Our service and panel-building customers join thin wire with red pre-insulated terminals, and joints that were only half closed keep coming back to us.
We want a hand crimping tool of our own for these terminals, sold through trade counters.

1. Work: red terminals with sleeves of 4 to 4.5 mm outside diameter, on wire of 0.5 to 1.5 mm² (22 to 16 AWG). The terminal supplier asks for a finished barrel height of 2.4 mm ±0.1 mm and gives 6 kN as the greatest closing force.
2. One squeeze must close both the barrel onto the conductor and the sleeve round the insulation. The user must be able to set the sleeve's closed height anywhere from 2.4 to 3.2 mm.
3. The tool must hold a terminal undeformed, at the right depth, while the other hand feeds in the wire.
4. A crimp once begun must not come out unfinished. Until it is complete, the tool must hold against 300 N parting the grips at mid-length. Our inspectors must be able to set the point of completion on the finished tool.
5. A full crimp may take no more than 350 N at the middle of the grips.
6. For the tool roll: no longer than 310 mm and no heavier than 550 g.
7. Life: 25,000 crimps with no care but oil, in workshops and service vans that are sometimes damp.
8. Volume is 8,000 a year. Factory cost, assembled, should stay under 40 euros.
9. We are a hand-tool maker with forging, machining, welding, presswork, heat treatment, grinding, surface finishing and assembly. Regular suppliers cover castings, sintered and moulded parts, springs, wire goods, fasteners and plating.

# The design

**1. Getting 6 kN from one squeeze in 310 mm**

The brief asks for a force ratio of 6,000 / 350 = 17 before friction. A plain single-pivot plier has the fewest parts. With 8 mm of nose ahead of the die and half a grip behind the hand's centre, 310 mm leaves 252 mm from die to hand. The die would then have to sit within 252 / 18.1 = 13.9 mm of the pivot, with nothing allowed for friction.

I use a toggle instead. Each handle is a bell crank on a common centre pin, and its tail pin spreads the tail of one jaw. The die is 15.7 mm ahead of the jaw pivots and the tail pins are 29.2 mm behind them, so each tail needs 6,000 × 15.7 / 29.2 = 3.2 kN. When the dies meet, the tail pins are 12.8 mm ahead of the centre pin and the hand is 159 mm behind it: 3,230 × 12.8 / 159 = 260 N. With friction I expect 270 to 300 N. The toggle stays well short of dead centre, so a spring can reopen it.

**2. Two closures that need different heights**

One thick pair of jaws with both dies cut in it would save two jaws and two screws, but the sleeve height would be fixed. I stack two pairs on the same pivots: conductor jaws 6 mm thick and insulation jaws 5 mm thick. An eccentric screw with 0.4 mm throw locks each insulation jaw to its conductor jaw. Half a turn of both screws takes the sleeve height from about 2.1 to 3.6 mm.

In the conductor die an anvil enters a nest, which confines the barrel at both sides. The closed die is 5.7 × 2.4 mm. Ground pads at the nose meet and set that height, so it does not depend on the hand.

A 1 mm locator on the back of the nest jaw stops the barrel, and the terminal's tongue passes under it.

**3. Holding the head together and square**

Each pivot carries the crimp and the tail push together: 6.0 + 3.2 = 9.2 kN. Two link plates, 3 mm thick, take this in tension. The conductor jaw lies nearer the rear plate, which takes 9.2 × 9.55 / 14.1 = 6.2 kN.

The jaws could still rock unequally. A 4 mm dowel in a half-round seat in each conductor jaw keeps them in step.

The jaws are 42CrMo4, hardened through to about 52 HRC. High-alloy tool steel would wear longer, but it costs more to buy and to cut. The 40 euro aim decides against it.

**4. No way back until the crimp is complete**

A toothed sector fixed to one handle is the simple ratchet. At a compact 20 mm radius it would carry 300 × 160 / 20 = 2.4 kN. I use a telescoping rod between the handles. Its shortest lever about the centre pin, just before release, is 24.7 mm, so it carries 300 × 160 / 24.7 = 1.9 kN. A rod can also be lengthened on its thread, which gives the inspectors their setting.

- **Teeth:** 12 at 1.1 mm pitch, 0.5 mm deep, with 45° flanks.
- **Pawl:** it reaches 4.9 mm from its pin, but the tooth crests are only 3.5 mm away. It must lean with the stroke and cannot swing back over the teeth.
- **First hold:** the insulation die is still about 4.7 mm high, so a 4.5 mm sleeve is not yet deformed. Each further click takes off about 0.3 mm, until the terminal is nipped.
- **Release:** about 4° of handle travel after the empty dies meet. Pin play and the spring of the loaded tool use up that travel.
- **Setting:** one turn of the end block on the M6 × 0.75 thread moves the release by 0.75 mm. An eccentric hexagon bush in the block divides the turn into three steps of 0.22 to 0.32 mm.

The handle eyes lie off the rod's axis, so the thread bends. At the block's face the force line is 4.6 mm off the axis, and 1,870 N of the force runs along the rod: 1,870 × 4.6 / 12.9 mm³ + 1,870 / 20.3 mm² = 760 MPa. Toughened 42CrMo4 yields at about 900 MPa. Only the teeth are hardened, so that the thread stays tough.

**5. Handles inside 550 g**

Solid steel handles of this outline, roughly 10.4 × 14 × 220 mm, would weigh 250 g each and use up nearly the whole allowance. I press channels from 2 mm sheet. One ear of each is joggled outwards, so that two identical handles nest when one is turned over. One press tool makes all 16,000 a year, at the price of one spare hole in each handle.

Each tail pin bears on two walls, 1.7 mm thick after spot-facing: 1,610 / (4.7 × 1.7) = 200 MPa. Case-hardened 16MnCr5 carries that and resists wear in the holes.

**6. Opening again, and keeping rust off**

A torsion spring round the centre pin has a leg in the bottom of each channel. Opening ends when lands on the conductor jaws meet behind the pivots.

The pivot, tail and centre pins have 0.04 mm clearance. Plating 8 µm thick on pin and bore would use 0.032 mm of it, so the steel parts other than springs are blackened and oiled.

**Making**

- **Conductor jaws:** blanked, drilled, milled, hardened, then ground on faces, bores and pads. They need grinding stock there, and inside corners that a cutter can reach.
- **Insulation jaws and link plates:** blanked, drilled, hardened and ground on faces and bores. The jaws' die edges are milled first. Each has one thickness.
- **Locator:** pierced and blanked flat from DC01.
- **Handles:** blanked, pressed, trimmed, then drilled, case-hardened and ground in line. Holes come after forming.
- **Ratchet housing:** DC01, blanked, folded over a mandrel, reamed in line and case-hardened. It needs bend reliefs.
- **Rack rod:** milled from toughened flat bar, turned and threaded; teeth induction-hardened.
- **Pawl:** metal injection moulded, with rounded corners.
- **End block:** investment cast C45, drilled, tapped and broached.
- **Setting bush:** sawn from hexagon bar and reamed off centre.
- **Pivot, anchor and pawl pins:** cold-formed and hardened; the headed ones are grooved and ground. Tail and centre pins are turned, hardened and ground.
- **Jaw screws:** cold-headed, with the shank turned and threaded off centre.
- **Springs:** coiled from wire.
- **Grips:** moulded in TPE, one shape in two colours.
- **Bought:** retaining rings, dowel, spring pin, M4 nuts and M3 screws. The crescent rings come for inch shafts, so the pins they hold are 3/16, 7/32 and 9/32 inch.

**Assembly**

1. On the rear link plate lay the conductor jaws, dowel, insulation jaws, jaw screws and front plate. Fit the pivot pins and rings.
2. Fit the jaw nuts, locator and its screws.
3. Set the first handle over its jaw tail and push its grip on.
4. Slide the rod into the housing. Add the pawl, its pin, the spring pin and the pawl spring, then the end block and bush.
5. Lay in the opening spring, then the ratchet between its legs.
6. Add the second handle and grip, then the tail pins, centre pin and rings.
7. Fit the anchor pins. Crimp a sample and set the release at 260 to 320 N on the grips, with a 0.025 mm feeler held by the pads. Clip the anchor pins.

**Check against the brief**

1. Terminals: met for entry; the open dies pass 2.1 + 4.7 = 6.8 mm, and the largest sleeve is 4.5 mm. The die closes to 2.4 mm nominal; the tolerance is to be tested.
2. Both closures in one squeeze: met; sleeve height about 2.1 to 3.6 mm, where 2.4 to 3.2 mm is asked.
3. Holding the terminal at depth, undeformed: to be tested. The locator reaches only 0.8 mm below the top of the nest, and the clicks come in steps of about 0.3 mm at the die. Not met for hands too small to close the open grips alone.
4. Holding 300 N: not met on the last tooth, where the loaded dies push the handles apart as well, by up to 260 N at the grips. The 300 N alone puts 760 MPa on the thread, both together 760 × 560 / 300 = 1,420 MPa. At 300 N alone the housing's soft core under its hard case is near yield already and is the ratchet's least margin. Setting the release: possible on the finished tool, but not shown to land within 260 to 320 N. The rod travels about 1.8 mm after the empty dies meet, so even without pin play a 0.32 mm step is worth 320 × 0.32 / 1.8 = 57 N. The low end of the range must also rise to what a 6 kN crimp takes with friction, 270 to 300 N, or a stiff terminal could come out unfinished. That leaves a range of 50 N at most, so the bush needs finer steps, and the force per step must be measured.
5. Hand force: 260 N before friction; 270 to 300 N expected, and up to 320 N where the release is set high, against 350 N; to be tested.
6. Size and mass: met as drawn, about 275 mm at its longest against 310 mm, and 480 g against 550 g.
7. Life: to be tested. The opening spring works close to the stress at which it would take a set, and the dowel seats are stress raisers. Blackened and oiled steel in damp vans is to be tested too. The springs are still bare and need a coated wire first.
8. Cost: not costed; it must be, with the changes below, before release. Identical handles, one grip mould, blanked jaws and a folded housing serve it.

Trade-offs I accept:

- The jaw lever ratio is only 29.2 / 15.7 = 1.86. A longer tail would ease the hand but lengthen the head.
- The nose throat is about 4 mm, so larger sleeves go in from the side.

These must change:

- The open grips span about 155 mm over their backs at mid-length, too wide for many single hands. The open span must come down to what one hand can close, and be tried with users' hands.
- Spring-back near the end of the stroke uses up part of the 300 N holding load. The whole ratchet and its anchor pins must be sized for the full 560 N, which adds weight, and proved by pulling a loaded tool apart on its last tooth.
- There is no quick release: a misplaced terminal must be crimped through, or an anchor pin drawn, and a pinched finger would be held too. The ratchet needs one that either hand can work alone, tried under load, and only by a deliberate press, as it also lets out unfinished crimps.

The model that follows has none of these changes, and all three hold up its release.

design.py (build123d, millimetres) builds the pieces and their assembly, and ends with product, the parts list, where each made piece names the folder of its shop programs. Its other words: bodies: what moves as one, the first standing still; joins: how the copies of a body hold; joints: a tree, each at 0 in the pose drawn; stops: copies that meet at the end of a range; loops: pins that close a linkage; followers: pushed along until they touch; springs: their two ends; order: each copy with the way it comes from, and how far; show: about six seconds of the product at work; stands: false if it is held, hung or bolted down; along: threaded on before the wire is fixed; yearly: how many are made in a year; spec: the ratings, loads, sizes and flows of such a product.

FILE: design.py
"""Ratcheting double-action hand crimper for red insulated terminals, 22 to 16 AWG."""

import math

from build123d import *


# x runs from the jaw pivots to the grips; z = 0 is the middle of the conductor jaws and the handles.
# Outlines are lists of corners: x, y, radius.
INCH = 25.4
PLAY, GROUND_PLAY = 0.1, 0.04
ON_END = (Align.CENTER, Align.CENTER, Align.MIN)

# Jaws, drawn shut, on the +y side
JAW_POSE, JAW_OPEN = 1.2, 8.25
JAW_T, INSULATION_T, LINK_T = 6, 5, 3  # ground on both faces, so that the stack fits under the pivots' rings
PIVOT, PIVOT_HEAD_D, PIVOT_HEAD_H = (0, 11), 8.4, 2
PIVOT_D = 9 / 32 * INCH  # hard throughout, so a ring holds the pin at the back
TAIL, TAIL_D, TAIL_R = (29.2, 12.4), 3 / 16 * INCH, 5.5
SCREW, SCREW_HEAD_D, SCREW_PROUD, SCREW_SLOT, SCREW_POSE = (16, 12.7), 7.5, 0.5, 1, -20
SCREW_NECK_D, SCREW_NECK_L, THROW = 5, 4.8, 0.4  # the screw is an eccentric, locked by a nut at the back
SCREW_D, SCREW_PITCH, SCREW_L, SCREW_THREAD_L, SCREW_CHAMFER = 4, 0.7, 15.5, 6.5, 0.5
NOSE_X, NOSE_R, DIE_X = -24, 31, -15.7
JAW_BACK = [(-22.5, 8, 12), (-9, 19.5, 4), (12, 21.2, 60)]
CRIMP_W, CRIMP_H, CRIMP_SIDE, CRIMP_GAP = 5.7, 2.4, 1.4, 0.15  # conductor die for red terminals of 0.5 to 1.5 mm2: an anvil in a nest
CRIMP_R, LIP_R, PAD_END, RAMP_FOOT, RAMP_TOP = 3, 0.3, -21, -8.5, -4.5
BELL_L, BELL_W, BELL_ANGLE = 3, 3.6, 30  # bell-mouth on the side where the wire enters
LOCATOR_L, LOCATOR_W, LOCATOR_R, LOCATOR_T, LOCATOR_Y = 12.5, 8.5, 2.5, 1, 0.4  # the barrel butts on it and the tongue passes under it
LOCATOR_SCREWS, LOCATOR_SCREW_D, LOCATOR_HOLE_D = [(DIE_X - 3, 5.5), (DIE_X + 3, 5.5)], 3, 3.2
SEAT, SEAT_D, SEAT_L = (0.5, 0), 4, 10  # the alignment pin keeps the jaws in register
STOP_L = 9  # lands behind the seat, which meet when the jaws are open
INSULATION_CORNER = (-17, 20)
INSULATION_BACK = [(-1.5, 2.8, 2), (3, 4.5, 10), (21.3, 8.8, 1), (21.3, 19.4, 1), (0, 22.2, 40)]
DIAMOND_W, DIAMOND_H, DIAMOND_SIDE = 5.7, 2.2, 0.6  # insulation die, set for the thinnest wire; half a turn of both jaw screws makes it 3.6 high
STEP_Y, STEP_END, STEP_GAP, STEP_FLARE = -2.5, -4, 0.3, 0.4
DIE_INSIDE_R, DIE_OUTSIDE_R = 1.1, 0.5  # corners of the die, rounded for the cutter
LINK_R, LINK_NOTCH_R, LINK_BELLY = 8.3, 7, 12.2

SHEET, HANDLE_W, EAR_W = 2, 10.4, 15
CENTRE, CENTRE_D, CENTRE_R = (42.6, 0), 7 / 32 * INCH, 5.3
BACK = [(20, 22.6, 0), (68, 28.7, 400), (150, 31, 180), (197, 40, 300), (256, 45, 0)]
FRONT_EDGE = [(31.7, 50, 0), (31.7, 17.5, 2.5), (24.8, 15, 4), (24.8, 8.3, 3.6), (37.3, 4.4, 3), (37.3, -11, CENTRE_R)]
INNER_EDGE = [(58.8, 6, 2), (59.3, 9.6, 2.5), (208, 26.8, 100), (233.5, 27.2, 28), (246.5, 41, 2), (246.5, 50, 0)]
JOGGLE, JOGGLE_TOP_R, JOGGLE_FOOT_R, JOGGLE_BEND = (45.5, -8), 14.5, 19.5, 3
SPOT_D, SPOT_DEPTH = 14, 0.3  # the step round the tail pin is spot-faced, not sheared in
BLOCK_ANCHOR, HOUSING_ANCHOR = (71, 15.2), (132.7, 21.5)
ANCHOR_D, ANCHOR_HEAD_D, ANCHOR_HEAD_H = 3.2, 5.5, 1  # hard pins, which come out for setting the ratchet: a clip holds each at the back

# Crescent rings of series 5103 for shafts of 3/16, 7/32 and 9/32 inch: groove diameter, groove width, outside, thickness
TAIL_RING, CENTRE_RING, PIVOT_RING = (4.2, 0.5, 6.2, 0.4), (4.9, 0.8, 7, 0.65), (6.3, 0.8, 8.8, 0.65)
ANCHOR_RING = (2.3, 0.65, 6, 0.6)  # E-clip DIN 6799 2.3
PIN_END, PIN_CHAMFER = 1.1, 0.3

# Grips: two like sleeves, stretched over the handles' wide ends, which hold them; moulded in TPE, not dipped in PVC
GRIP_AT, GRIP_ANGLE, GRIP_L, GRIP_W, GRIP_STRETCH = (151.5, 25.5), 9, 99, 13.6, 0.2
GRIP_BACK_R, GRIP_INNER_R, GRIP_TIP_R = 6.5, 4, 2
GRIP_ROWS = [(-8.2, 7.5), (-8.3, 7.5), (-8.6, 7.7), (-8.9, 8), (-9.3, 8.3), (-9.7, 8.3),  # inner side and back, at even steps
             (-10.3, 8), (-11.1, 7.5), (-12, 6.9), (-11.5, 6.4), (-8.2, 5.8), (-1.4, 4.7)]

# Ratchet, with x along the rod
HOUSING_L, HOUSING_W, HOUSING_T, HOUSING_BEND = 49, 8.2, 1, 0.5
SLEEVE_L, RELIEF_W, RELIEF_Y = 10.5, 1.5, 1.7
FLANGE_W, CRANK_Y, CRANK_ANGLE = 6, 3, 35
FLANGE_TOP = [(SLEEVE_L + RELIEF_W, 19.3, 2), (HOUSING_L, 12.8, 3.5)]
HOUSING_EYE, PILOT, PILOT_D = (45, 9.5), (16.7, 9.4), 1.2
BLOCK_L, BLOCK_W, BLOCK_H, BLOCK_EDGE_R, TONGUE_T, BLOCK_EYE = 12, 8.8, 8, 0.4, 4, (-5, -9.5)
EYE_R, BUSH_AF, BUSH_L, BUSH_THROW = 4.8, 5.5, 6, 0.25  # the eye fills the handle's channel and holds an eccentric bush
ROD_D, ROD_PITCH, ROD_CHAMFER, ROD_PROUD, THREAD_L, ROUND_L = 6, 0.75, 0.6, 2.5, 23.5, 25
BAR_TOP, BAR_R, RIDGE_W, RIDGE_FOOT_R = 2.7, 0.5, 3.6, 1  # behind its thread the rod is a flat bar, with the teeth on a ridge
TEETH, TOOTH_PITCH, TOOTH_DEPTH, CREST_Y = 12, 1.1, 0.5, 7  # flanks at 45 degrees
TEETH_TO_GO = 4
PAWL_PIN, PAWL_PIN_D, PAWL_PIN_L, PAWL_POSE, PAWL_LEAN = (34, 10.5), 3.5, 6.2, 45, 55
PAWL_R, PAWL_T, NIB_W, NIB_R, NIB_ROOT_R = 3, 3.6, 1.6, 0.1, 0.6  # the nib's square end beds on a whole flank
PAWL_EYE_AT, PAWL_EYE_D, PAWL_TAIL_R, PAWL_TAIL_T = 3.8, 0.8, 1.1, 1
SPRING_PIN, SPRING_PIN_D, PAWL_SPRING_D, PAWL_SPRING_WIRE = (20, 15.5), 1.5, 2.5, 0.25

# Opening spring round the centre pin, with a leg seated in the bottom of each handle's channel
WIRE_D, COIL_R, COIL_TURNS, COIL_PITCH, LEG_L = 1.4, 5.7, 3.32, 1.45, 39.7


def turned(point, angle, about=(0, 0)):
    return Vector(about) + (Vector(point) - Vector(about)).rotate(Axis.Z, angle)


def tangent(point, centre, radius, side):
    """Where a line from the point touches the circle."""
    ray = Vector(point) - Vector(centre)
    return Vector(centre) + turned(ray.normalized() * radius, side * math.degrees(math.acos(radius / ray.length)))


def rounded(corners, close=True):
    """A line through the corners."""
    line = Wire.make_polygon([corner[:2] for corner in corners], close)
    for x, y, radius in corners:
        if radius:
            line = line.fillet_2d(radius, [line.vertices().sort_by_distance((x, y, 0))[0]])
    return line


PIVOTS = [(PIVOT[0], side * PIVOT[1]) for side in (1, -1)]
TAIL_AT = turned(TAIL, -JAW_POSE, PIVOT)
STACK_TOP = JAW_T / 2 + INSULATION_T
PIVOT_GRIP = JAW_T + INSULATION_T + 2 * (LINK_T + PLAY)
TAIL_GRIP, CENTRE_GRIP, ANCHOR_GRIP = HANDLE_W - 2 * SPOT_DEPTH + PLAY, EAR_W + PLAY, HANDLE_W + PLAY
GRIP_PLACE = Location(GRIP_AT, GRIP_ANGLE)
COIL_AT = Vector(CENTRE) + (COIL_R - (WIRE_D + CENTRE_D) / 2, 0)  # the legs draw the coil back against the pin
SLOT_AT, SLOT_L = (SCREW[0], SCREW[1] - THROW * math.cos(math.radians(SCREW_POSE))), 2 * THROW
BUSH_AT = Vector(BLOCK_EYE) - (0, BUSH_THROW)
RED_ANCHOR = Vector(BLOCK_ANCHOR[0], -BLOCK_ANCHOR[1])
SPAN, EYE_OFFSET = Vector(HOUSING_ANCHOR) - RED_ANCHOR, HOUSING_EYE[1] - BLOCK_EYE[1]
ROD_X = HOUSING_EYE[0] - math.sqrt(SPAN.length**2 - EYE_OFFSET**2) - BLOCK_EYE[0] - ROD_PROUD  # its threaded end, from the housing's mouth
PAWL_L = (PAWL_PIN[1] - CREST_Y + TOOTH_DEPTH) * math.sqrt(2) - NIB_W / 2  # too long to pass upright over the teeth
RIDGE_X = PAWL_PIN[0] + turned((-NIB_W / 2, -PAWL_L), PAWL_POSE).X - TEETH_TO_GO * TOOTH_PITCH - ROD_X
ROD_L = RIDGE_X + TEETH * TOOTH_PITCH
PAWL_TAIL = (Vector(SPRING_PIN) - Vector(PAWL_PIN)).normalized()
HOOK_FROM = Vector(SPRING_PIN) - PAWL_TAIL * SPRING_PIN_D / 2
HOOK_TO = Vector(PAWL_PIN) + turned(PAWL_TAIL * (PAWL_EYE_AT + PAWL_TAIL_R), PAWL_POSE)
PAWL_SPRING_L = (HOOK_TO - HOOK_FROM).length


def crimp_edge(side, stock):
    """The nest (side 1) or the anvil (side -1). Only the pads at the nose bottom; stock stands on them."""
    half, pad, gap = (CRIMP_W + side * CRIMP_GAP) / 2, STEP_Y - side * stock, side * CRIMP_GAP
    lip_r = DIE_INSIDE_R if side > 0 else LIP_R
    flank = [(half + STEP_FLARE, STEP_Y + gap, DIE_INSIDE_R), (half, side * CRIMP_SIDE / 2, lip_r), (half / 3, side * CRIMP_H / 2, CRIMP_R)]
    return [(NOSE_X + 0.5, pad, DIE_OUTSIDE_R), (PAD_END, pad, CRIMP_R),
            *((DIE_X - x, y, r) for x, y, r in flank), *((DIE_X + x, y, r) for x, y, r in flank[::-1]),
            (RAMP_FOOT, STEP_Y + gap, CRIMP_R), (RAMP_TOP, gap, CRIMP_R)]


def conductor_jaw(side, stock):
    heel, land = (turned((x, 0), JAW_OPEN, PIVOT) for x in (0, STOP_L))
    inner, outer = tangent(land, TAIL, TAIL_R, 1), tangent(JAW_BACK[-1][:2], TAIL, TAIL_R, -1)
    back, belly = [(outer.X, outer.Y, 0), *JAW_BACK[::-1]], [(point.X, point.Y, 0) for point in (heel, land, inner)]
    corners = [*((x, side * y, r) for x, y, r in back), *crimp_edge(side, stock), *((x, side * y, r) for x, y, r in belly)]
    with BuildPart() as jaw:
        with BuildSketch():
            with BuildLine():
                add(rounded(corners, close=False))
                ThreePointArc(corners[-1][:2], (TAIL[0] + TAIL_R, side * TAIL[1]), corners[0][:2])
            make_face()
            with Locations(SEAT):
                Circle((SEAT_D + PLAY) / 2, mode=Mode.SUBTRACT)
            with Locations((SLOT_AT[0], side * SLOT_AT[1])):
                SlotCenterToCenter(SLOT_L, SCREW_D + PLAY, mode=Mode.SUBTRACT)
        extrude(amount=JAW_T / 2, both=True)
        for (x, y), d in (PIVOT, PIVOT_D), (TAIL, TAIL_D):
            with Locations((x, side * y)):
                Hole(d / 2)
        with BuildSketch(Plane((DIE_X, 0, JAW_T / 2), x_dir=(1, 0, 0), z_dir=(0, 0, -1))):
            SlotCenterToCenter(BELL_L, BELL_W)
        extrude(amount=JAW_T / 2, taper=BELL_ANGLE, mode=Mode.SUBTRACT)
    return jaw.part


def make_conductor_jaw(stock=0):
    with BuildPart() as jaw:
        add(conductor_jaw(1, stock))
        with Locations(LOCATOR_SCREWS):
            Hole(LOCATOR_SCREW_D / 2)
    return jaw.part


def make_anvil_jaw(stock=0):
    return conductor_jaw(-1, stock)


def make_locator():
    with BuildPart() as locator:
        with BuildSketch():
            with Locations((DIE_X, LOCATOR_Y + LOCATOR_W / 2)):
                RectangleRounded(LOCATOR_L, LOCATOR_W, LOCATOR_R)
        extrude(amount=LOCATOR_T)
        with Locations(LOCATOR_SCREWS):
            Hole(LOCATOR_HOLE_D / 2)
    return locator.part


def die_edge(side):
    """Half of the insulation diamond, between two steps that nest with the other jaw's. side is 1 at +y, -1 at -y."""
    half, step = (DIAMOND_W + side * STEP_GAP) / 2, STEP_Y + side * STEP_GAP / 2
    foot, top = (DIE_OUTSIDE_R, DIE_INSIDE_R)[::side]
    shoulder = side * DIAMOND_SIDE / 2
    return [(NOSE_X, step, 0), (DIE_X - half - STEP_FLARE, step, foot), (DIE_X - half, shoulder, top),
            (DIE_X, side * DIAMOND_H / 2, DIE_INSIDE_R),
            (DIE_X + half, shoulder, top), (DIE_X + half + STEP_FLARE, step, foot), (STEP_END, step, DIE_INSIDE_R)]


def insulation_jaw(side):
    corners = die_edge(side) + [(x, side * y, r) for x, y, r in [*INSULATION_BACK, (*INSULATION_CORNER, 0)]]
    with BuildPart() as jaw:
        with BuildSketch():
            with BuildLine():
                add(rounded(corners, close=False))
                RadiusArc(corners[0][:2], corners[-1][:2], side * NOSE_R)
            make_face()
        extrude(amount=INSULATION_T)
        with Locations((PIVOT[0], side * PIVOT[1])):
            Hole(PIVOT_D / 2)
        with Locations((SCREW[0], side * SCREW[1], INSULATION_T)):
            CounterSinkHole(SCREW_NECK_D / 2, SCREW_HEAD_D / 2, counter_sink_angle=90)
    return jaw.part


def make_notched_jaw():
    return insulation_jaw(1)


def make_toothed_jaw():
    return insulation_jaw(-1)


def make_jaw_screw():
    """Its neck turns in the insulation jaw, and its off-centre shank in the conductor jaw's slot."""
    r, head = (SCREW_NECK_D - PLAY) / 2, SCREW_HEAD_D / 2
    with BuildPart() as screw:
        with BuildSketch(Plane.XZ):
            Polygon((0, SCREW_PROUD), (0, -SCREW_NECK_L), (r, -SCREW_NECK_L), (r, r - head), (head, 0), (head, SCREW_PROUD), align=None)
        revolve()
        with Locations((0, -THROW, -SCREW_L)):
            Cylinder(SCREW_D / 2, SCREW_L - SCREW_NECK_L, align=ON_END)
        chamfer(screw.edges().sort_by(Axis.Z)[0], SCREW_CHAMFER)
        with Locations((0, 0, SCREW_PROUD)):
            Box(SCREW_HEAD_D, SCREW_SLOT, 2 * SCREW_SLOT, mode=Mode.SUBTRACT)
    return screw.part


def make_link_plate():
    end, notch = PIVOT[1] + LINK_R, Vector(-math.sqrt((LINK_R + LINK_NOTCH_R) ** 2 - PIVOT[1] ** 2), 0)
    inflection = Vector(PIVOT) + (notch - Vector(PIVOT)).normalized() * LINK_R
    with BuildPart() as plate:
        with BuildSketch():
            with BuildLine():
                EllipticalCenterArc((0, 0), LINK_BELLY, end, start_angle=-90, arc_size=180)
                lobes = [TangentArc((0, side * end), (inflection.X, side * inflection.Y), tangent=(-1, 0)) for side in (1, -1)]
                RadiusArc(lobes[0] @ 1, lobes[1] @ 1, LINK_NOTCH_R)
            make_face()
        extrude(amount=LINK_T)
        with Locations(PIVOTS):
            Hole(PIVOT_D / 2)
    return plate.part


def headed_pin(d, grip, head_d, head_h, ring):
    r, top, (groove_d, groove_w) = d / 2, grip / 2, ring[:2]
    tip = -top - groove_w - PIN_END
    with BuildPart() as pin:
        with BuildSketch(Plane.XZ):
            with BuildLine():
                Polyline((0, top + head_h), (0, tip), (r, tip), (r, top), (head_d / 2, top))
                TangentArc((0, top + head_h), (head_d / 2, top), tangent=(1, 0))
            make_face()
            with Locations((groove_d / 2, -top)):
                Rectangle(r, groove_w, align=(Align.MIN, Align.MAX), mode=Mode.SUBTRACT)
        revolve()
        chamfer(pin.edges().sort_by(Axis.Z)[0], PIN_CHAMFER)
    return pin.part


def make_pivot_pin():
    """Carries the crimp and the push on the tail together."""
    return headed_pin(PIVOT_D - GROUND_PLAY, PIVOT_GRIP, PIVOT_HEAD_D, PIVOT_HEAD_H, PIVOT_RING)


def make_anchor_pin():
    return headed_pin(ANCHOR_D - PLAY, ANCHOR_GRIP, ANCHOR_HEAD_D, ANCHOR_HEAD_H, ANCHOR_RING)


def make_pawl_pin():
    """Hard, and free in its holes: the handle's walls keep it in."""
    with BuildPart() as pin:
        Cylinder((PAWL_PIN_D - PLAY) / 2, PAWL_PIN_L)
        chamfer(pin.edges().filter_by(GeomType.CIRCLE), PIN_CHAMFER / 2)
    return pin.part


def channel(inset):
    """The handle's U, filled solid and untrimmed, inset from its outer face. One ear is joggled out, so that two like handles nest."""
    back, half, lift = rounded(BACK, close=False), HANDLE_W / 2 - inset, (EAR_W - HANDLE_W) / 2
    shift, rim = inset * math.tan(math.atan2(lift, JOGGLE_FOOT_R - JOGGLE_TOP_R) / 2), JOGGLE_FOOT_R + SHEET
    joggle = [(0, 0, 0), (rim, 0, 0), (rim, -half, 0), (JOGGLE_FOOT_R - shift, -half, JOGGLE_BEND + inset),
              (JOGGLE_TOP_R - shift, -half - lift, JOGGLE_BEND + SHEET - inset), (0, -half - lift, 0)]
    with BuildPart() as body:
        with BuildSketch(Plane(back @ 0, x_dir=(0, 0, 1), z_dir=back % 0)):
            with Locations((0, HANDLE_W / 2)):
                Circle(half)
                Rectangle(2 * half, 60, align=(Align.CENTER, Align.MIN))
        sweep(path=back)
        with BuildSketch(Plane(JOGGLE, x_dir=(1, 0, 0), z_dir=(0, -1, 0))):
            add(Face(rounded(joggle)))
        revolve(axis=Axis(JOGGLE, (0, 0, 1)))
    return body.part


def handle_outline():
    return Face(rounded(FRONT_EDGE + INNER_EDGE))


def make_handle():
    """Serves on both sides, so each has one anchor hole to spare."""
    with BuildPart() as handle:
        add(channel(0))
        add(channel(SHEET), mode=Mode.SUBTRACT)
        extrude(handle_outline(), EAR_W, both=True, mode=Mode.INTERSECT)
        for place, d in (TAIL_AT, TAIL_D), (CENTRE, CENTRE_D), (BLOCK_ANCHOR, ANCHOR_D), (HOUSING_ANCHOR, ANCHOR_D):
            with Locations(place):
                Hole(d / 2)
        with Locations([TAIL_AT + (0, 0, side * HANDLE_W / 2) for side in (1, -1)]):
            Cylinder(SPOT_D / 2, 2 * SPOT_DEPTH, mode=Mode.SUBTRACT)
    return handle.part


def grip_outside():
    with BuildPart() as body:
        for k, (inner, back) in enumerate(GRIP_ROWS):
            depth = back - inner
            with BuildSketch(Plane.YZ.offset(k * GRIP_L / (len(GRIP_ROWS) - 1))) as section:
                with Locations((inner + depth / 2, 0)):
                    Rectangle(depth, min(GRIP_W, 2 * depth))
                fillet(section.vertices().group_by(Axis.X)[-1], min(GRIP_BACK_R, 0.55 * depth))
                fillet(section.vertices().group_by(Axis.X)[0], min(GRIP_INNER_R, 0.4 * depth))
        loft()
        fillet(body.faces().sort_by(Axis.X)[-1].edges(), GRIP_TIP_R)
    return body.part


def grip_room():
    with BuildPart() as room:
        add(channel(GRIP_STRETCH))
        extrude(handle_outline(), EAR_W, both=True, mode=Mode.INTERSECT)
    return GRIP_PLACE.inverse() * room.part


def make_grip():
    with BuildPart() as grip:
        add(grip_outside())
        add(grip_room(), mode=Mode.SUBTRACT)
    return grip.part


def grooved_pin(d, grip, ring):
    groove_d, groove_w = ring[:2]
    with BuildPart() as pin:
        Cylinder((d - GROUND_PLAY) / 2, grip + 2 * (groove_w + PIN_END))
        chamfer(pin.edges().filter_by(GeomType.CIRCLE), PIN_CHAMFER)
        with BuildSketch(Plane.XZ):
            with Locations([(groove_d / 2, side * (grip + groove_w) / 2) for side in (1, -1)]):
                Rectangle(d, groove_w, align=(Align.MIN, Align.CENTER))
        revolve(mode=Mode.SUBTRACT)
    return pin.part


def make_tail_pin():
    return grooved_pin(TAIL_D, TAIL_GRIP, TAIL_RING)


def make_centre_pin():
    return grooved_pin(CENTRE_D, CENTRE_GRIP, CENTRE_RING)


def spring_wire():
    """The legs slope from the coil's ends to its middle plane."""
    wrap = 360 * COIL_TURNS % 360
    with BuildLine() as wire:
        coil = Helix(COIL_PITCH, COIL_TURNS * COIL_PITCH, COIL_R, center=(0, 0, -COIL_TURNS * COIL_PITCH / 2))
        Line((COIL_R, -LEG_L, 0), coil @ 0)
        Line(coil @ 1, turned((COIL_R, LEG_L), wrap))
    return wire.wire().rotate(Axis.Z, 180 - wrap / 2)

def make_opening_spring():
    wire = spring_wire()
    with BuildPart() as spring:
        with BuildSketch(Plane(wire @ 0, z_dir=wire % 0)):
            Circle(WIRE_D / 2)
        sweep(path=wire, is_frenet=True)
    return spring.part


def flange_outline():
    return Face(rounded([(0, -HOUSING_W, 0), (0, HOUSING_W, 0), (FLANGE_TOP[0][0], HOUSING_W, 0), *FLANGE_TOP, (HOUSING_L, -HOUSING_W, 0)][::-1]))

def make_ratchet_housing():
    """A closed sleeve in front; behind a relief, the walls go on as flanges, cranked in to enter the handle."""
    wall, flange, r = (HOUSING_W - HOUSING_T) / 2, (FLANGE_W - HOUSING_T) / 2, HOUSING_BEND + HOUSING_T / 2
    crank_end = CRANK_Y + (wall - flange) / math.tan(math.radians(CRANK_ANGLE))
    lengths = [(0, SLEEVE_L, [(wall, wall, r), (wall, PLAY / 2, 0)]),
               (SLEEVE_L, SLEEVE_L + RELIEF_W, [(RELIEF_Y, wall, 0)]),
               (SLEEVE_L + RELIEF_W, HOUSING_L, [(CRANK_Y, wall, r), (crank_end, flange, r), (FLANGE_TOP[0][1], flange, 0)])]
    with BuildPart() as housing:
        for start, end, top in lengths:
            with BuildSketch(Plane.YZ.offset(start)):
                with BuildLine():
                    add(rounded([(-wall, 0, 0), (-wall, wall, r), *top], close=False))
                trace(line_width=HOUSING_T)
            extrude(amount=end - start, dir=(1, 0, 0))
        mirror(about=Plane.XY)
        extrude(flange_outline(), HOUSING_W, both=True, mode=Mode.INTERSECT)
        for place, d in (HOUSING_EYE, ANCHOR_D), (PAWL_PIN, PAWL_PIN_D), (SPRING_PIN, SPRING_PIN_D), (PILOT, PILOT_D):
            with Locations(place):
                Hole(d / 2)
    return housing.part


def make_end_block():
    front, rear = (BLOCK_EDGE_R, -BLOCK_W / 2), (BLOCK_L - BLOCK_EDGE_R, -BLOCK_W / 2)
    a, b = tangent(front, BUSH_AT, EYE_R, 1), tangent(rear, BUSH_AT, EYE_R, -1)
    with BuildPart() as block:
        Box(BLOCK_L, BLOCK_W, BLOCK_H, align=(Align.MIN, Align.CENTER, Align.CENTER))
        fillet(block.edges(), BLOCK_EDGE_R)
        with BuildSketch():
            with BuildLine():
                Polyline(a, front, rear, b)
                ThreePointArc(a, BUSH_AT - (EYE_R, 0), b)
            make_face()
        extrude(amount=TONGUE_T / 2, both=True)
        with Locations(BUSH_AT):
            Cylinder(EYE_R, BUSH_L)
        with BuildSketch(Plane(BUSH_AT)):
            RegularPolygon((BUSH_AF + PLAY) / 2, 6, major_radius=False)
        extrude(amount=BUSH_L, both=True, mode=Mode.SUBTRACT)
        with Locations(Plane.YZ):
            Hole(ROD_D / 2)
    return block.part


def make_setting_bush():
    """Goes into the block six ways, which divide one turn of the rod's thread into thirds."""
    with BuildPart() as bush:
        with BuildSketch():
            RegularPolygon(BUSH_AF / 2, 6, major_radius=False)
        extrude(amount=BUSH_L / 2, both=True)
        with Locations((0, BUSH_THROW)):
            Hole(ANCHOR_D / 2)
    return bush.part


def make_rack_rod():
    """Along x from the threaded end. Its flat back runs on the housing's floor, close to both walls, and keeps it from turning."""
    r = ROD_D / 2
    with BuildPart() as rod:
        with BuildSketch(Plane.YZ.offset(ROUND_L)):
            add(Face(rounded([(-r, -r, BAR_R), (BAR_TOP, -r, 0), (BAR_TOP, r, 0), (-r, r, BAR_R)])))
        extrude(amount=ROD_L - ROUND_L)
        with Locations((RIDGE_X, BAR_TOP)):
            Box(ROD_L - RIDGE_X, CREST_Y - BAR_TOP, RIDGE_W, align=(Align.MIN, Align.MIN, Align.CENTER))
        foot = rod.edges().filter_by_position(Axis.Y, BAR_TOP - PLAY, BAR_TOP + PLAY).filter_by_position(Axis.X, RIDGE_X - PLAY, ROD_L - PLAY)
        fillet(foot, RIDGE_FOOT_R)
        with BuildSketch():
            with Locations([(RIDGE_X + k * TOOTH_PITCH, CREST_Y) for k in range(TEETH + 1)]):
                RegularPolygon(TOOTH_DEPTH, 4)
        extrude(amount=r, both=True, mode=Mode.SUBTRACT)
        with Locations(Plane.YZ):
            Cylinder(r, ROUND_L, align=ON_END)
        chamfer(rod.edges().sort_by(Axis.X)[0], ROD_CHAMFER)
    return rod.part


def make_pawl():
    """Leans with the stroke either way; its spring stands it upright beyond the teeth."""
    with BuildPart() as pawl:
        with BuildSketch() as face:
            Circle(PAWL_R)
            Rectangle(NIB_W, PAWL_L, align=(Align.CENTER, Align.MAX))
            fillet(face.vertices().group_by(Axis.Y)[1], NIB_ROOT_R)
            fillet(face.vertices().group_by(Axis.Y)[0], NIB_R)
        extrude(amount=PAWL_T / 2, both=True)
        with BuildSketch():
            SlotCenterPoint(PAWL_TAIL * PAWL_EYE_AT / 2, PAWL_TAIL * PAWL_EYE_AT, 2 * PAWL_TAIL_R)
        extrude(amount=PAWL_TAIL_T / 2, both=True)
        for place, d in ((0, 0), PAWL_PIN_D), (PAWL_TAIL * PAWL_EYE_AT, PAWL_EYE_D):
            with Locations(place):
                Hole(d / 2)
    return pawl.part


def make_pawl_spring():
    """Hooked over the spring pin and into the pawl's eye."""
    with BuildPart() as spring:
        Cylinder(PAWL_SPRING_D / 2, PAWL_SPRING_L, align=ON_END)
        Hole(PAWL_SPRING_D / 2 - PAWL_SPRING_WIRE)
    return spring.part


# Bought parts


def make_jaw_nut():
    """ISO 4032 M4"""
    with BuildPart() as nut:
        with BuildSketch():
            RegularPolygon(3.5, 6, major_radius=False)
        extrude(amount=3.2)
        Hole(SCREW_D / 2)
    return nut.part


def make_locator_screw():
    """ISO 7380 M3 x 5"""
    with BuildPart() as screw:
        with BuildSketch(Plane.XZ):
            with BuildLine():
                Polyline((1.2, 1.65), (0, 1.65), (0, -5), (LOCATOR_SCREW_D / 2, -5), (LOCATOR_SCREW_D / 2, 0), (2.85, 0), (2.85, 0.3))
                RadiusArc((1.2, 1.65), (2.85, 0.3), 3)
            make_face()
        revolve()
        with BuildSketch(Plane.XY.offset(1.65)):
            RegularPolygon(1, 6, major_radius=False)
        extrude(amount=-1.1, mode=Mode.SUBTRACT)
    return screw.part


def make_spring_pin():
    """ISO 8752, closed down to its hole."""
    with BuildPart() as pin:
        Cylinder(SPRING_PIN_D / 2, FLANGE_W)
        chamfer(pin.edges().filter_by(GeomType.CIRCLE), 0.15)
        Hole(SPRING_PIN_D / 2 - 0.3)
        Box(0.2, SPRING_PIN_D, FLANGE_W, align=(Align.CENTER, Align.MAX, Align.CENTER), mode=Mode.SUBTRACT)
    return pin.part


def make_alignment_pin():
    """ISO 8734"""
    r, lead = SEAT_D / 2, 0.63
    with BuildPart() as pin:
        with Locations((0, 0, lead)):
            Cylinder(r, SEAT_L - lead, align=ON_END)
        fillet(pin.edges().sort_by(Axis.Z)[-1], 0.3)
        Cone(r - lead * math.tan(math.radians(15)), r, lead, align=ON_END)
    return pin.part


def ring_face(bore, outside):
    with BuildSketch() as face:
        Circle(outside / 2)
        Circle(bore / 2, mode=Mode.SUBTRACT)
        Rectangle(outside, 0.9 * bore, align=(Align.MAX, Align.CENTER), mode=Mode.SUBTRACT)
    return face.sketch


def make_ring(bore, _, outside, thickness):
    with BuildPart() as ring:
        add(ring_face(bore, outside))
        extrude(amount=thickness / 2, both=True)
    return ring.part


def make_anchor_ring():
    """DIN 6799 2.3"""
    bore, _, outside, thickness = ANCHOR_RING
    with BuildPart() as ring:
        add(ring_face(bore, outside))
        extrude(amount=thickness)
    return ring.part



MID = Pos(Z=CENTRE_GRIP / 2 + CENTRE_RING[1] + PIN_END)
FLIP = Rot(X=180)
JAW = {s: MID * Pos(0, s * PIVOT[1]) * Rot(Z=-s * JAW_POSE) * Pos(0, -s * PIVOT[1]) for s in (1, -1)}
SEAT_AT = (turned(SEAT, -JAW_POSE, PIVOT).X, 0)
TAILS = [(TAIL_AT.X, side * TAIL_AT.Y) for side in (1, -1)]
SCREWS = [JAW[s] * Location((SCREW[0], s * SCREW[1], STACK_TOP), SCREW_POSE + turn) for s, turn in ((1, 0), (-1, 180))]
ANCHORS = [Vector(HOUSING_ANCHOR), RED_ANCHOR]
RATCHET_ANGLE = math.degrees(math.atan2(SPAN.Y, SPAN.X) - math.asin(EYE_OFFSET / SPAN.length))
HOUSING = MID * Location(HOUSING_ANCHOR, RATCHET_ANGLE) * Pos(-Vector(HOUSING_EYE))
BLOCK = MID * Location(RED_ANCHOR, RATCHET_ANGLE) * Pos(-Vector(BLOCK_EYE))

if __name__ == "__main__":
    link, handle, grip = make_link_plate(), make_handle(), make_grip()
    tail_ring, centre_ring, pivot_ring = make_ring(*TAIL_RING), make_ring(*CENTRE_RING), make_ring(*PIVOT_RING)
    assembly = Compound(children=[
        MID * Pos(Z=STACK_TOP + PLAY / 2) * link,  # Link plate-1
        MID * Pos(Z=-(JAW_T + PLAY) / 2 - LINK_T) * link,  # Link plate-2
        *[MID * Pos(*pivot, INSULATION_T / 2) * make_pivot_pin() for pivot in PIVOTS],  # Pivot pin
        *[MID * Pos(*pivot, (INSULATION_T - PIVOT_GRIP - PIVOT_RING[1]) / 2) * pivot_ring for pivot in PIVOTS],  # Pivot ring
        JAW[1] * make_conductor_jaw(),  # Conductor jaw-1
        JAW[-1] * make_anvil_jaw(),  # Anvil jaw-1
        JAW[1] * Pos(Z=-JAW_T / 2 - LOCATOR_T) * make_locator(),  # Locator-1
        *[JAW[1] * Pos(*place, -JAW_T / 2 - LOCATOR_T) * FLIP * make_locator_screw() for place in LOCATOR_SCREWS],  # Locator screw
        JAW[1] * Pos(Z=JAW_T / 2) * make_notched_jaw(),  # Notched jaw-1
        JAW[-1] * Pos(Z=JAW_T / 2) * make_toothed_jaw(),  # Toothed jaw-1
        *[place * make_jaw_screw() for place in SCREWS],  # Jaw screw
        *[place * Pos(0, -THROW, -JAW_T - INSULATION_T) * FLIP * make_jaw_nut() for place in SCREWS],  # Jaw nut
        MID * Pos(*SEAT_AT, (INSULATION_T - SEAT_L) / 2) * make_alignment_pin(),  # Alignment pin-1
        MID * handle,  # Handle-1
        MID * FLIP * handle,  # Handle-2
        MID * GRIP_PLACE * grip,  # Dark grip-1
        MID * FLIP * GRIP_PLACE * grip,  # Red grip-1
        *[MID * Pos(tail) * make_tail_pin() for tail in TAILS],  # Tail pin
        *[MID * Pos(*tail, s * (TAIL_GRIP + TAIL_RING[1]) / 2) * tail_ring for tail in TAILS for s in (1, -1)],  # Tail ring
        MID * Pos(CENTRE) * make_centre_pin(),  # Centre pin-1
        *[MID * Pos(*CENTRE, s * (CENTRE_GRIP + CENTRE_RING[1]) / 2) * centre_ring for s in (1, -1)],  # Centre ring
        MID * Pos(COIL_AT) * make_opening_spring(),  # Opening spring-1
        *[MID * Pos(anchor) * make_anchor_pin() for anchor in ANCHORS],  # Anchor pin
        *[MID * Pos(anchor) * Pos(Z=-(ANCHOR_GRIP + ANCHOR_RING[1] + ANCHOR_RING[3]) / 2) * make_anchor_ring() for anchor in ANCHORS],  # Anchor ring
        HOUSING * make_ratchet_housing(),  # Ratchet housing-1
        HOUSING * Pos(PAWL_PIN) * make_pawl_pin(),  # Pawl pin-1
        HOUSING * Pos(SPRING_PIN) * make_spring_pin(),  # Spring pin-1
        HOUSING * Location(PAWL_PIN, PAWL_POSE) * make_pawl(),  # Pawl-1
        HOUSING * Plane(HOOK_FROM, z_dir=HOOK_TO - HOOK_FROM).location * make_pawl_spring(),  # Pawl spring-1
        BLOCK * make_end_block(),  # End block-1
        BLOCK * Pos(BUSH_AT) * make_setting_bush(),  # Setting bush-1
        BLOCK * Pos(X=-ROD_PROUD) * make_rack_rod(),  # Rack rod-1
    ])


def at(point, place=MID):
    return list((place * Pos(point)).position)


def squeeze(jaw_angle):
    """How far the handles are closed from where they lie when the jaws stand at this angle."""
    toggle = (TAIL_AT - Vector(CENTRE)).length
    return 2 * math.degrees(math.acos(TAIL_AT.Y / toggle) - math.acos(turned(TAIL, -jaw_angle, PIVOT).Y / toggle))


def made(folder, material, finish="blackened steel", **more):
    return {"folder": folder, "material": material, "finish": finish, **more}


def bought(name, **more):
    return {"bought": name, "material": "steel", "finish": "blackened steel", **more}


def hinge(name, on, moves, where, **more):
    return {"name": name, "type": "hinge", "on": on, "moves": moves, "at": where, "axis": UP, **more}


def put(copies, way, travel=25):
    return {"put": copies.split(", "), "from": list(way), "travel": travel}


UP, DOWN, NEAR, REAR = [0, 0, 1], [0, 0, -1], [0, -1, 0], [1, 0, 0]
ALONG_ROD, ACROSS_ROD = turned(REAR, RATCHET_ANGLE), turned(REAR, RATCHET_ANGLE + 90)
OPEN, SHUT = squeeze(JAW_OPEN), squeeze(0)
CRIMP_NEWTONS, HAND_NEWTONS = 6000, 350

product = {
    "name": "Ratcheting hand crimper",
    "yearly": 8000,
    "stands": False,
    "pieces": {
        "Link plate": made("link_plate", "alloy steel 42CrMo4"),
        "Pivot pin": made("pivot_pin", "alloy steel 42CrMo4"),
        "Conductor jaw": made("conductor_jaw", "alloy steel 42CrMo4"),
        "Anvil jaw": made("anvil_jaw", "alloy steel 42CrMo4"),
        "Locator": made("locator", "steel DC01"),
        "Jaw screw": made("jaw_screw", "bolt steel 23MnB4"),
        "Notched jaw": made("notched_jaw", "alloy steel 42CrMo4"),
        "Toothed jaw": made("toothed_jaw", "alloy steel 42CrMo4"),
        "Handle": made("handle", "case-hardening steel 16MnCr5"),
        "Dark grip": made("grip", "TPE", "#171d24 plastic"),
        "Red grip": made("grip", "TPE", "#96241a plastic"),
        "Tail pin": made("tail_pin", "alloy steel 42CrMo4"),
        "Centre pin": made("centre_pin", "alloy steel 42CrMo4"),
        "Opening spring": made("opening_spring", "spring steel", "spring steel", flexible=True),
        "Anchor pin": made("anchor_pin", "alloy steel 42CrMo4"),
        "Ratchet housing": made("ratchet_housing", "steel DC01"),
        "Pawl": made("pawl", "alloy steel 42CrMo4"),
        "Pawl pin": made("pawl_pin", "alloy steel 42CrMo4"),
        "Pawl spring": made("pawl_spring", "spring steel", "spring steel"),
        "End block": made("end_block", "steel C45"),
        "Setting bush": made("setting_bush", "steel C45"),
        "Rack rod": made("rack_rod", "alloy steel 42CrMo4"),
        "Jaw nut": bought("ISO4032 M4"),
        "Locator screw": bought("ISO7380 M3x5"),
        "Anchor ring": bought("DIN6799 2.3", flexible=True),
        "Alignment pin": bought("hardened dowel pin 4 m6 x 10, steel, ISO 8734"),
        "Spring pin": bought("slotted spring pin ISO 8752 1.5 x 6"),
        "Tail ring": bought("crescent retaining ring 5103-18, for a 3/16 inch shaft", flexible=True),
        "Centre ring": bought("crescent retaining ring 5103-21, for a 7/32 inch shaft", flexible=True),
        "Pivot ring": bought("crescent retaining ring 5103-28, for a 9/32 inch shaft", flexible=True),
    },
    "bodies": {
        "links": ["Link plate-1", "Link plate-2", "Pivot pin-1", "Pivot pin-2", "Pivot ring-1", "Pivot ring-2"],
        "far jaw": ["Conductor jaw-1", "Notched jaw-1", "Jaw screw-1", "Jaw nut-1", "Locator-1", "Locator screw-1", "Locator screw-2"],
        "near jaw": ["Anvil jaw-1", "Toothed jaw-1", "Jaw screw-2", "Jaw nut-2"],
        "alignment pin": ["Alignment pin-1"],
        "dark handle": ["Handle-1", "Dark grip-1", "Tail pin-1", "Tail ring-1", "Tail ring-2", "Anchor pin-1", "Anchor ring-1"],
        "red handle": ["Handle-2", "Red grip-1", "Tail pin-2", "Tail ring-3", "Tail ring-4", "Anchor pin-2", "Anchor ring-2",
                       "Centre pin-1", "Centre ring-1", "Centre ring-2", "Opening spring-1"],
        "housing": ["Ratchet housing-1", "Pawl pin-1", "Spring pin-1", "Pawl spring-1"],
        "rod": ["Rack rod-1", "End block-1", "Setting bush-1"],
        "pawl": ["Pawl-1"],
    },
    "joins": [["Dark grip-1", "Handle-1", "press"], ["Red grip-1", "Handle-2", "press"], ["Spring pin-1", "Ratchet housing-1", "press"]],
    "joints": [
        hinge("jaw", "links", "far jaw", at(PIVOTS[0])),
        hinge("other jaw", "links", "near jaw", at(PIVOTS[1])),
        {"name": "register", "type": "slide", "on": "links", "moves": "alignment pin", "at": at(SEAT_AT), "axis": REAR},
        hinge("toggle", "far jaw", "dark handle", at(TAILS[0])),
        hinge("squeeze", "dark handle", "red handle", at(CENTRE), range=[OPEN, SHUT], holds_by=["Pawl-1", "Rack rod-1"]),
        hinge("housing swing", "dark handle", "housing", at(HOUSING_ANCHOR)),
        {"name": "rack", "type": "slide", "on": "housing", "moves": "rod", "at": at((0, 0), HOUSING), "axis": list(ALONG_ROD)},
        hinge("pawl", "housing", "pawl", at(PAWL_PIN, HOUSING), range=[-PAWL_LEAN - PAWL_POSE, PAWL_LEAN - PAWL_POSE]),
    ],
    "loops": [
        {"between": ["near jaw", "red handle"], "at": at(TAILS[1]), "axis": UP},
        {"between": ["rod", "red handle"], "at": at(RED_ANCHOR), "axis": UP},
        *[{"between": [jaw, "alignment pin"], "type": "slot", "at": at(SEAT_AT), "axis": UP, "along": NEAR} for jaw in ("far jaw", "near jaw")],
    ],
    "stops": [{"joint": "squeeze", "at": end, "between": ["Conductor jaw-1", "Anvil jaw-1"]} for end in (OPEN, SHUT)],
    "followers": [{"joint": "pawl", "between": ["Pawl-1", "Rack rod-1"], "toward": -1}],
    "springs": [
        {"copy": "Opening spring-1", "from": ["dark handle", at(spring_wire() @ 0 + COIL_AT)], "to": ["red handle", at(spring_wire() @ 1 + COIL_AT)]},
        {"copy": "Pawl spring-1", "from": ["housing", at(HOOK_FROM, HOUSING)], "to": ["pawl", at(HOOK_TO, HOUSING)]},
    ],
    "order": [
        {"put": ["Link plate-2"]},
        put("Conductor jaw-1", UP), put("Anvil jaw-1", UP), put("Alignment pin-1", UP),
        put("Notched jaw-1", UP), put("Toothed jaw-1", UP), put("Jaw screw-1, Jaw screw-2", UP),
        put("Link plate-1", UP), put("Pivot pin-1, Pivot pin-2", UP), put("Pivot ring-1, Pivot ring-2", REAR, 9),
        put("Jaw nut-1, Jaw nut-2, Locator-1", DOWN), put("Locator screw-1, Locator screw-2", DOWN),
        put("Handle-1", REAR), put("Dark grip-1", turned(REAR, GRIP_ANGLE), GRIP_L),
        {"group": "ratchet", "steps": [
            {"put": ["Ratchet housing-1"]}, put("Rack rod-1", ALONG_ROD, 75), put("Pawl-1", ACROSS_ROD), put("Pawl pin-1, Spring pin-1", UP),
            put("Pawl spring-1", ACROSS_ROD), put("End block-1", -ALONG_ROD), put("Setting bush-1", UP)]},
        put("Opening spring-1", NEAR, 50), put("@ratchet", turned(REAR, -30), 50),
        put("Handle-2", NEAR, 50), put("Red grip-1", turned(REAR, -GRIP_ANGLE), GRIP_L),
        put("Tail pin-1, Tail pin-2, Centre pin-1", UP),
        put("Tail ring-1, Tail ring-2, Tail ring-3, Tail ring-4, Centre ring-1, Centre ring-2", REAR, 6),
        # The release is gauged on the finished tool: at 260 to 320 N on the grips, with a sample crimped and a 0.025 feeler held by the pads.
        # To set it, pull the block's pin, and turn the block on the rod or its bush in the eye; the pin locks both
        put("Anchor pin-1, Anchor pin-2", UP), put("Anchor ring-1, Anchor ring-2", REAR, 6),
    ],
    "show": [{"move": {"squeeze": end}, "seconds": seconds} for end, seconds in ((SHUT, 0.8), (OPEN, 1), (SHUT, 2), (OPEN, 1), (0, 1.2))],
    "spec": {
        "work": [{"drive": "squeeze", "by": "hand", "out": "jaw", "travel": JAW_OPEN, "newtons": CRIMP_NEWTONS * -DIE_X}],  # on each jaw
        "loads": [{"joint": "squeeze", "newtons": HAND_NEWTONS}],
        "size": [274, None, None],
        "grams": 480,
    },
}
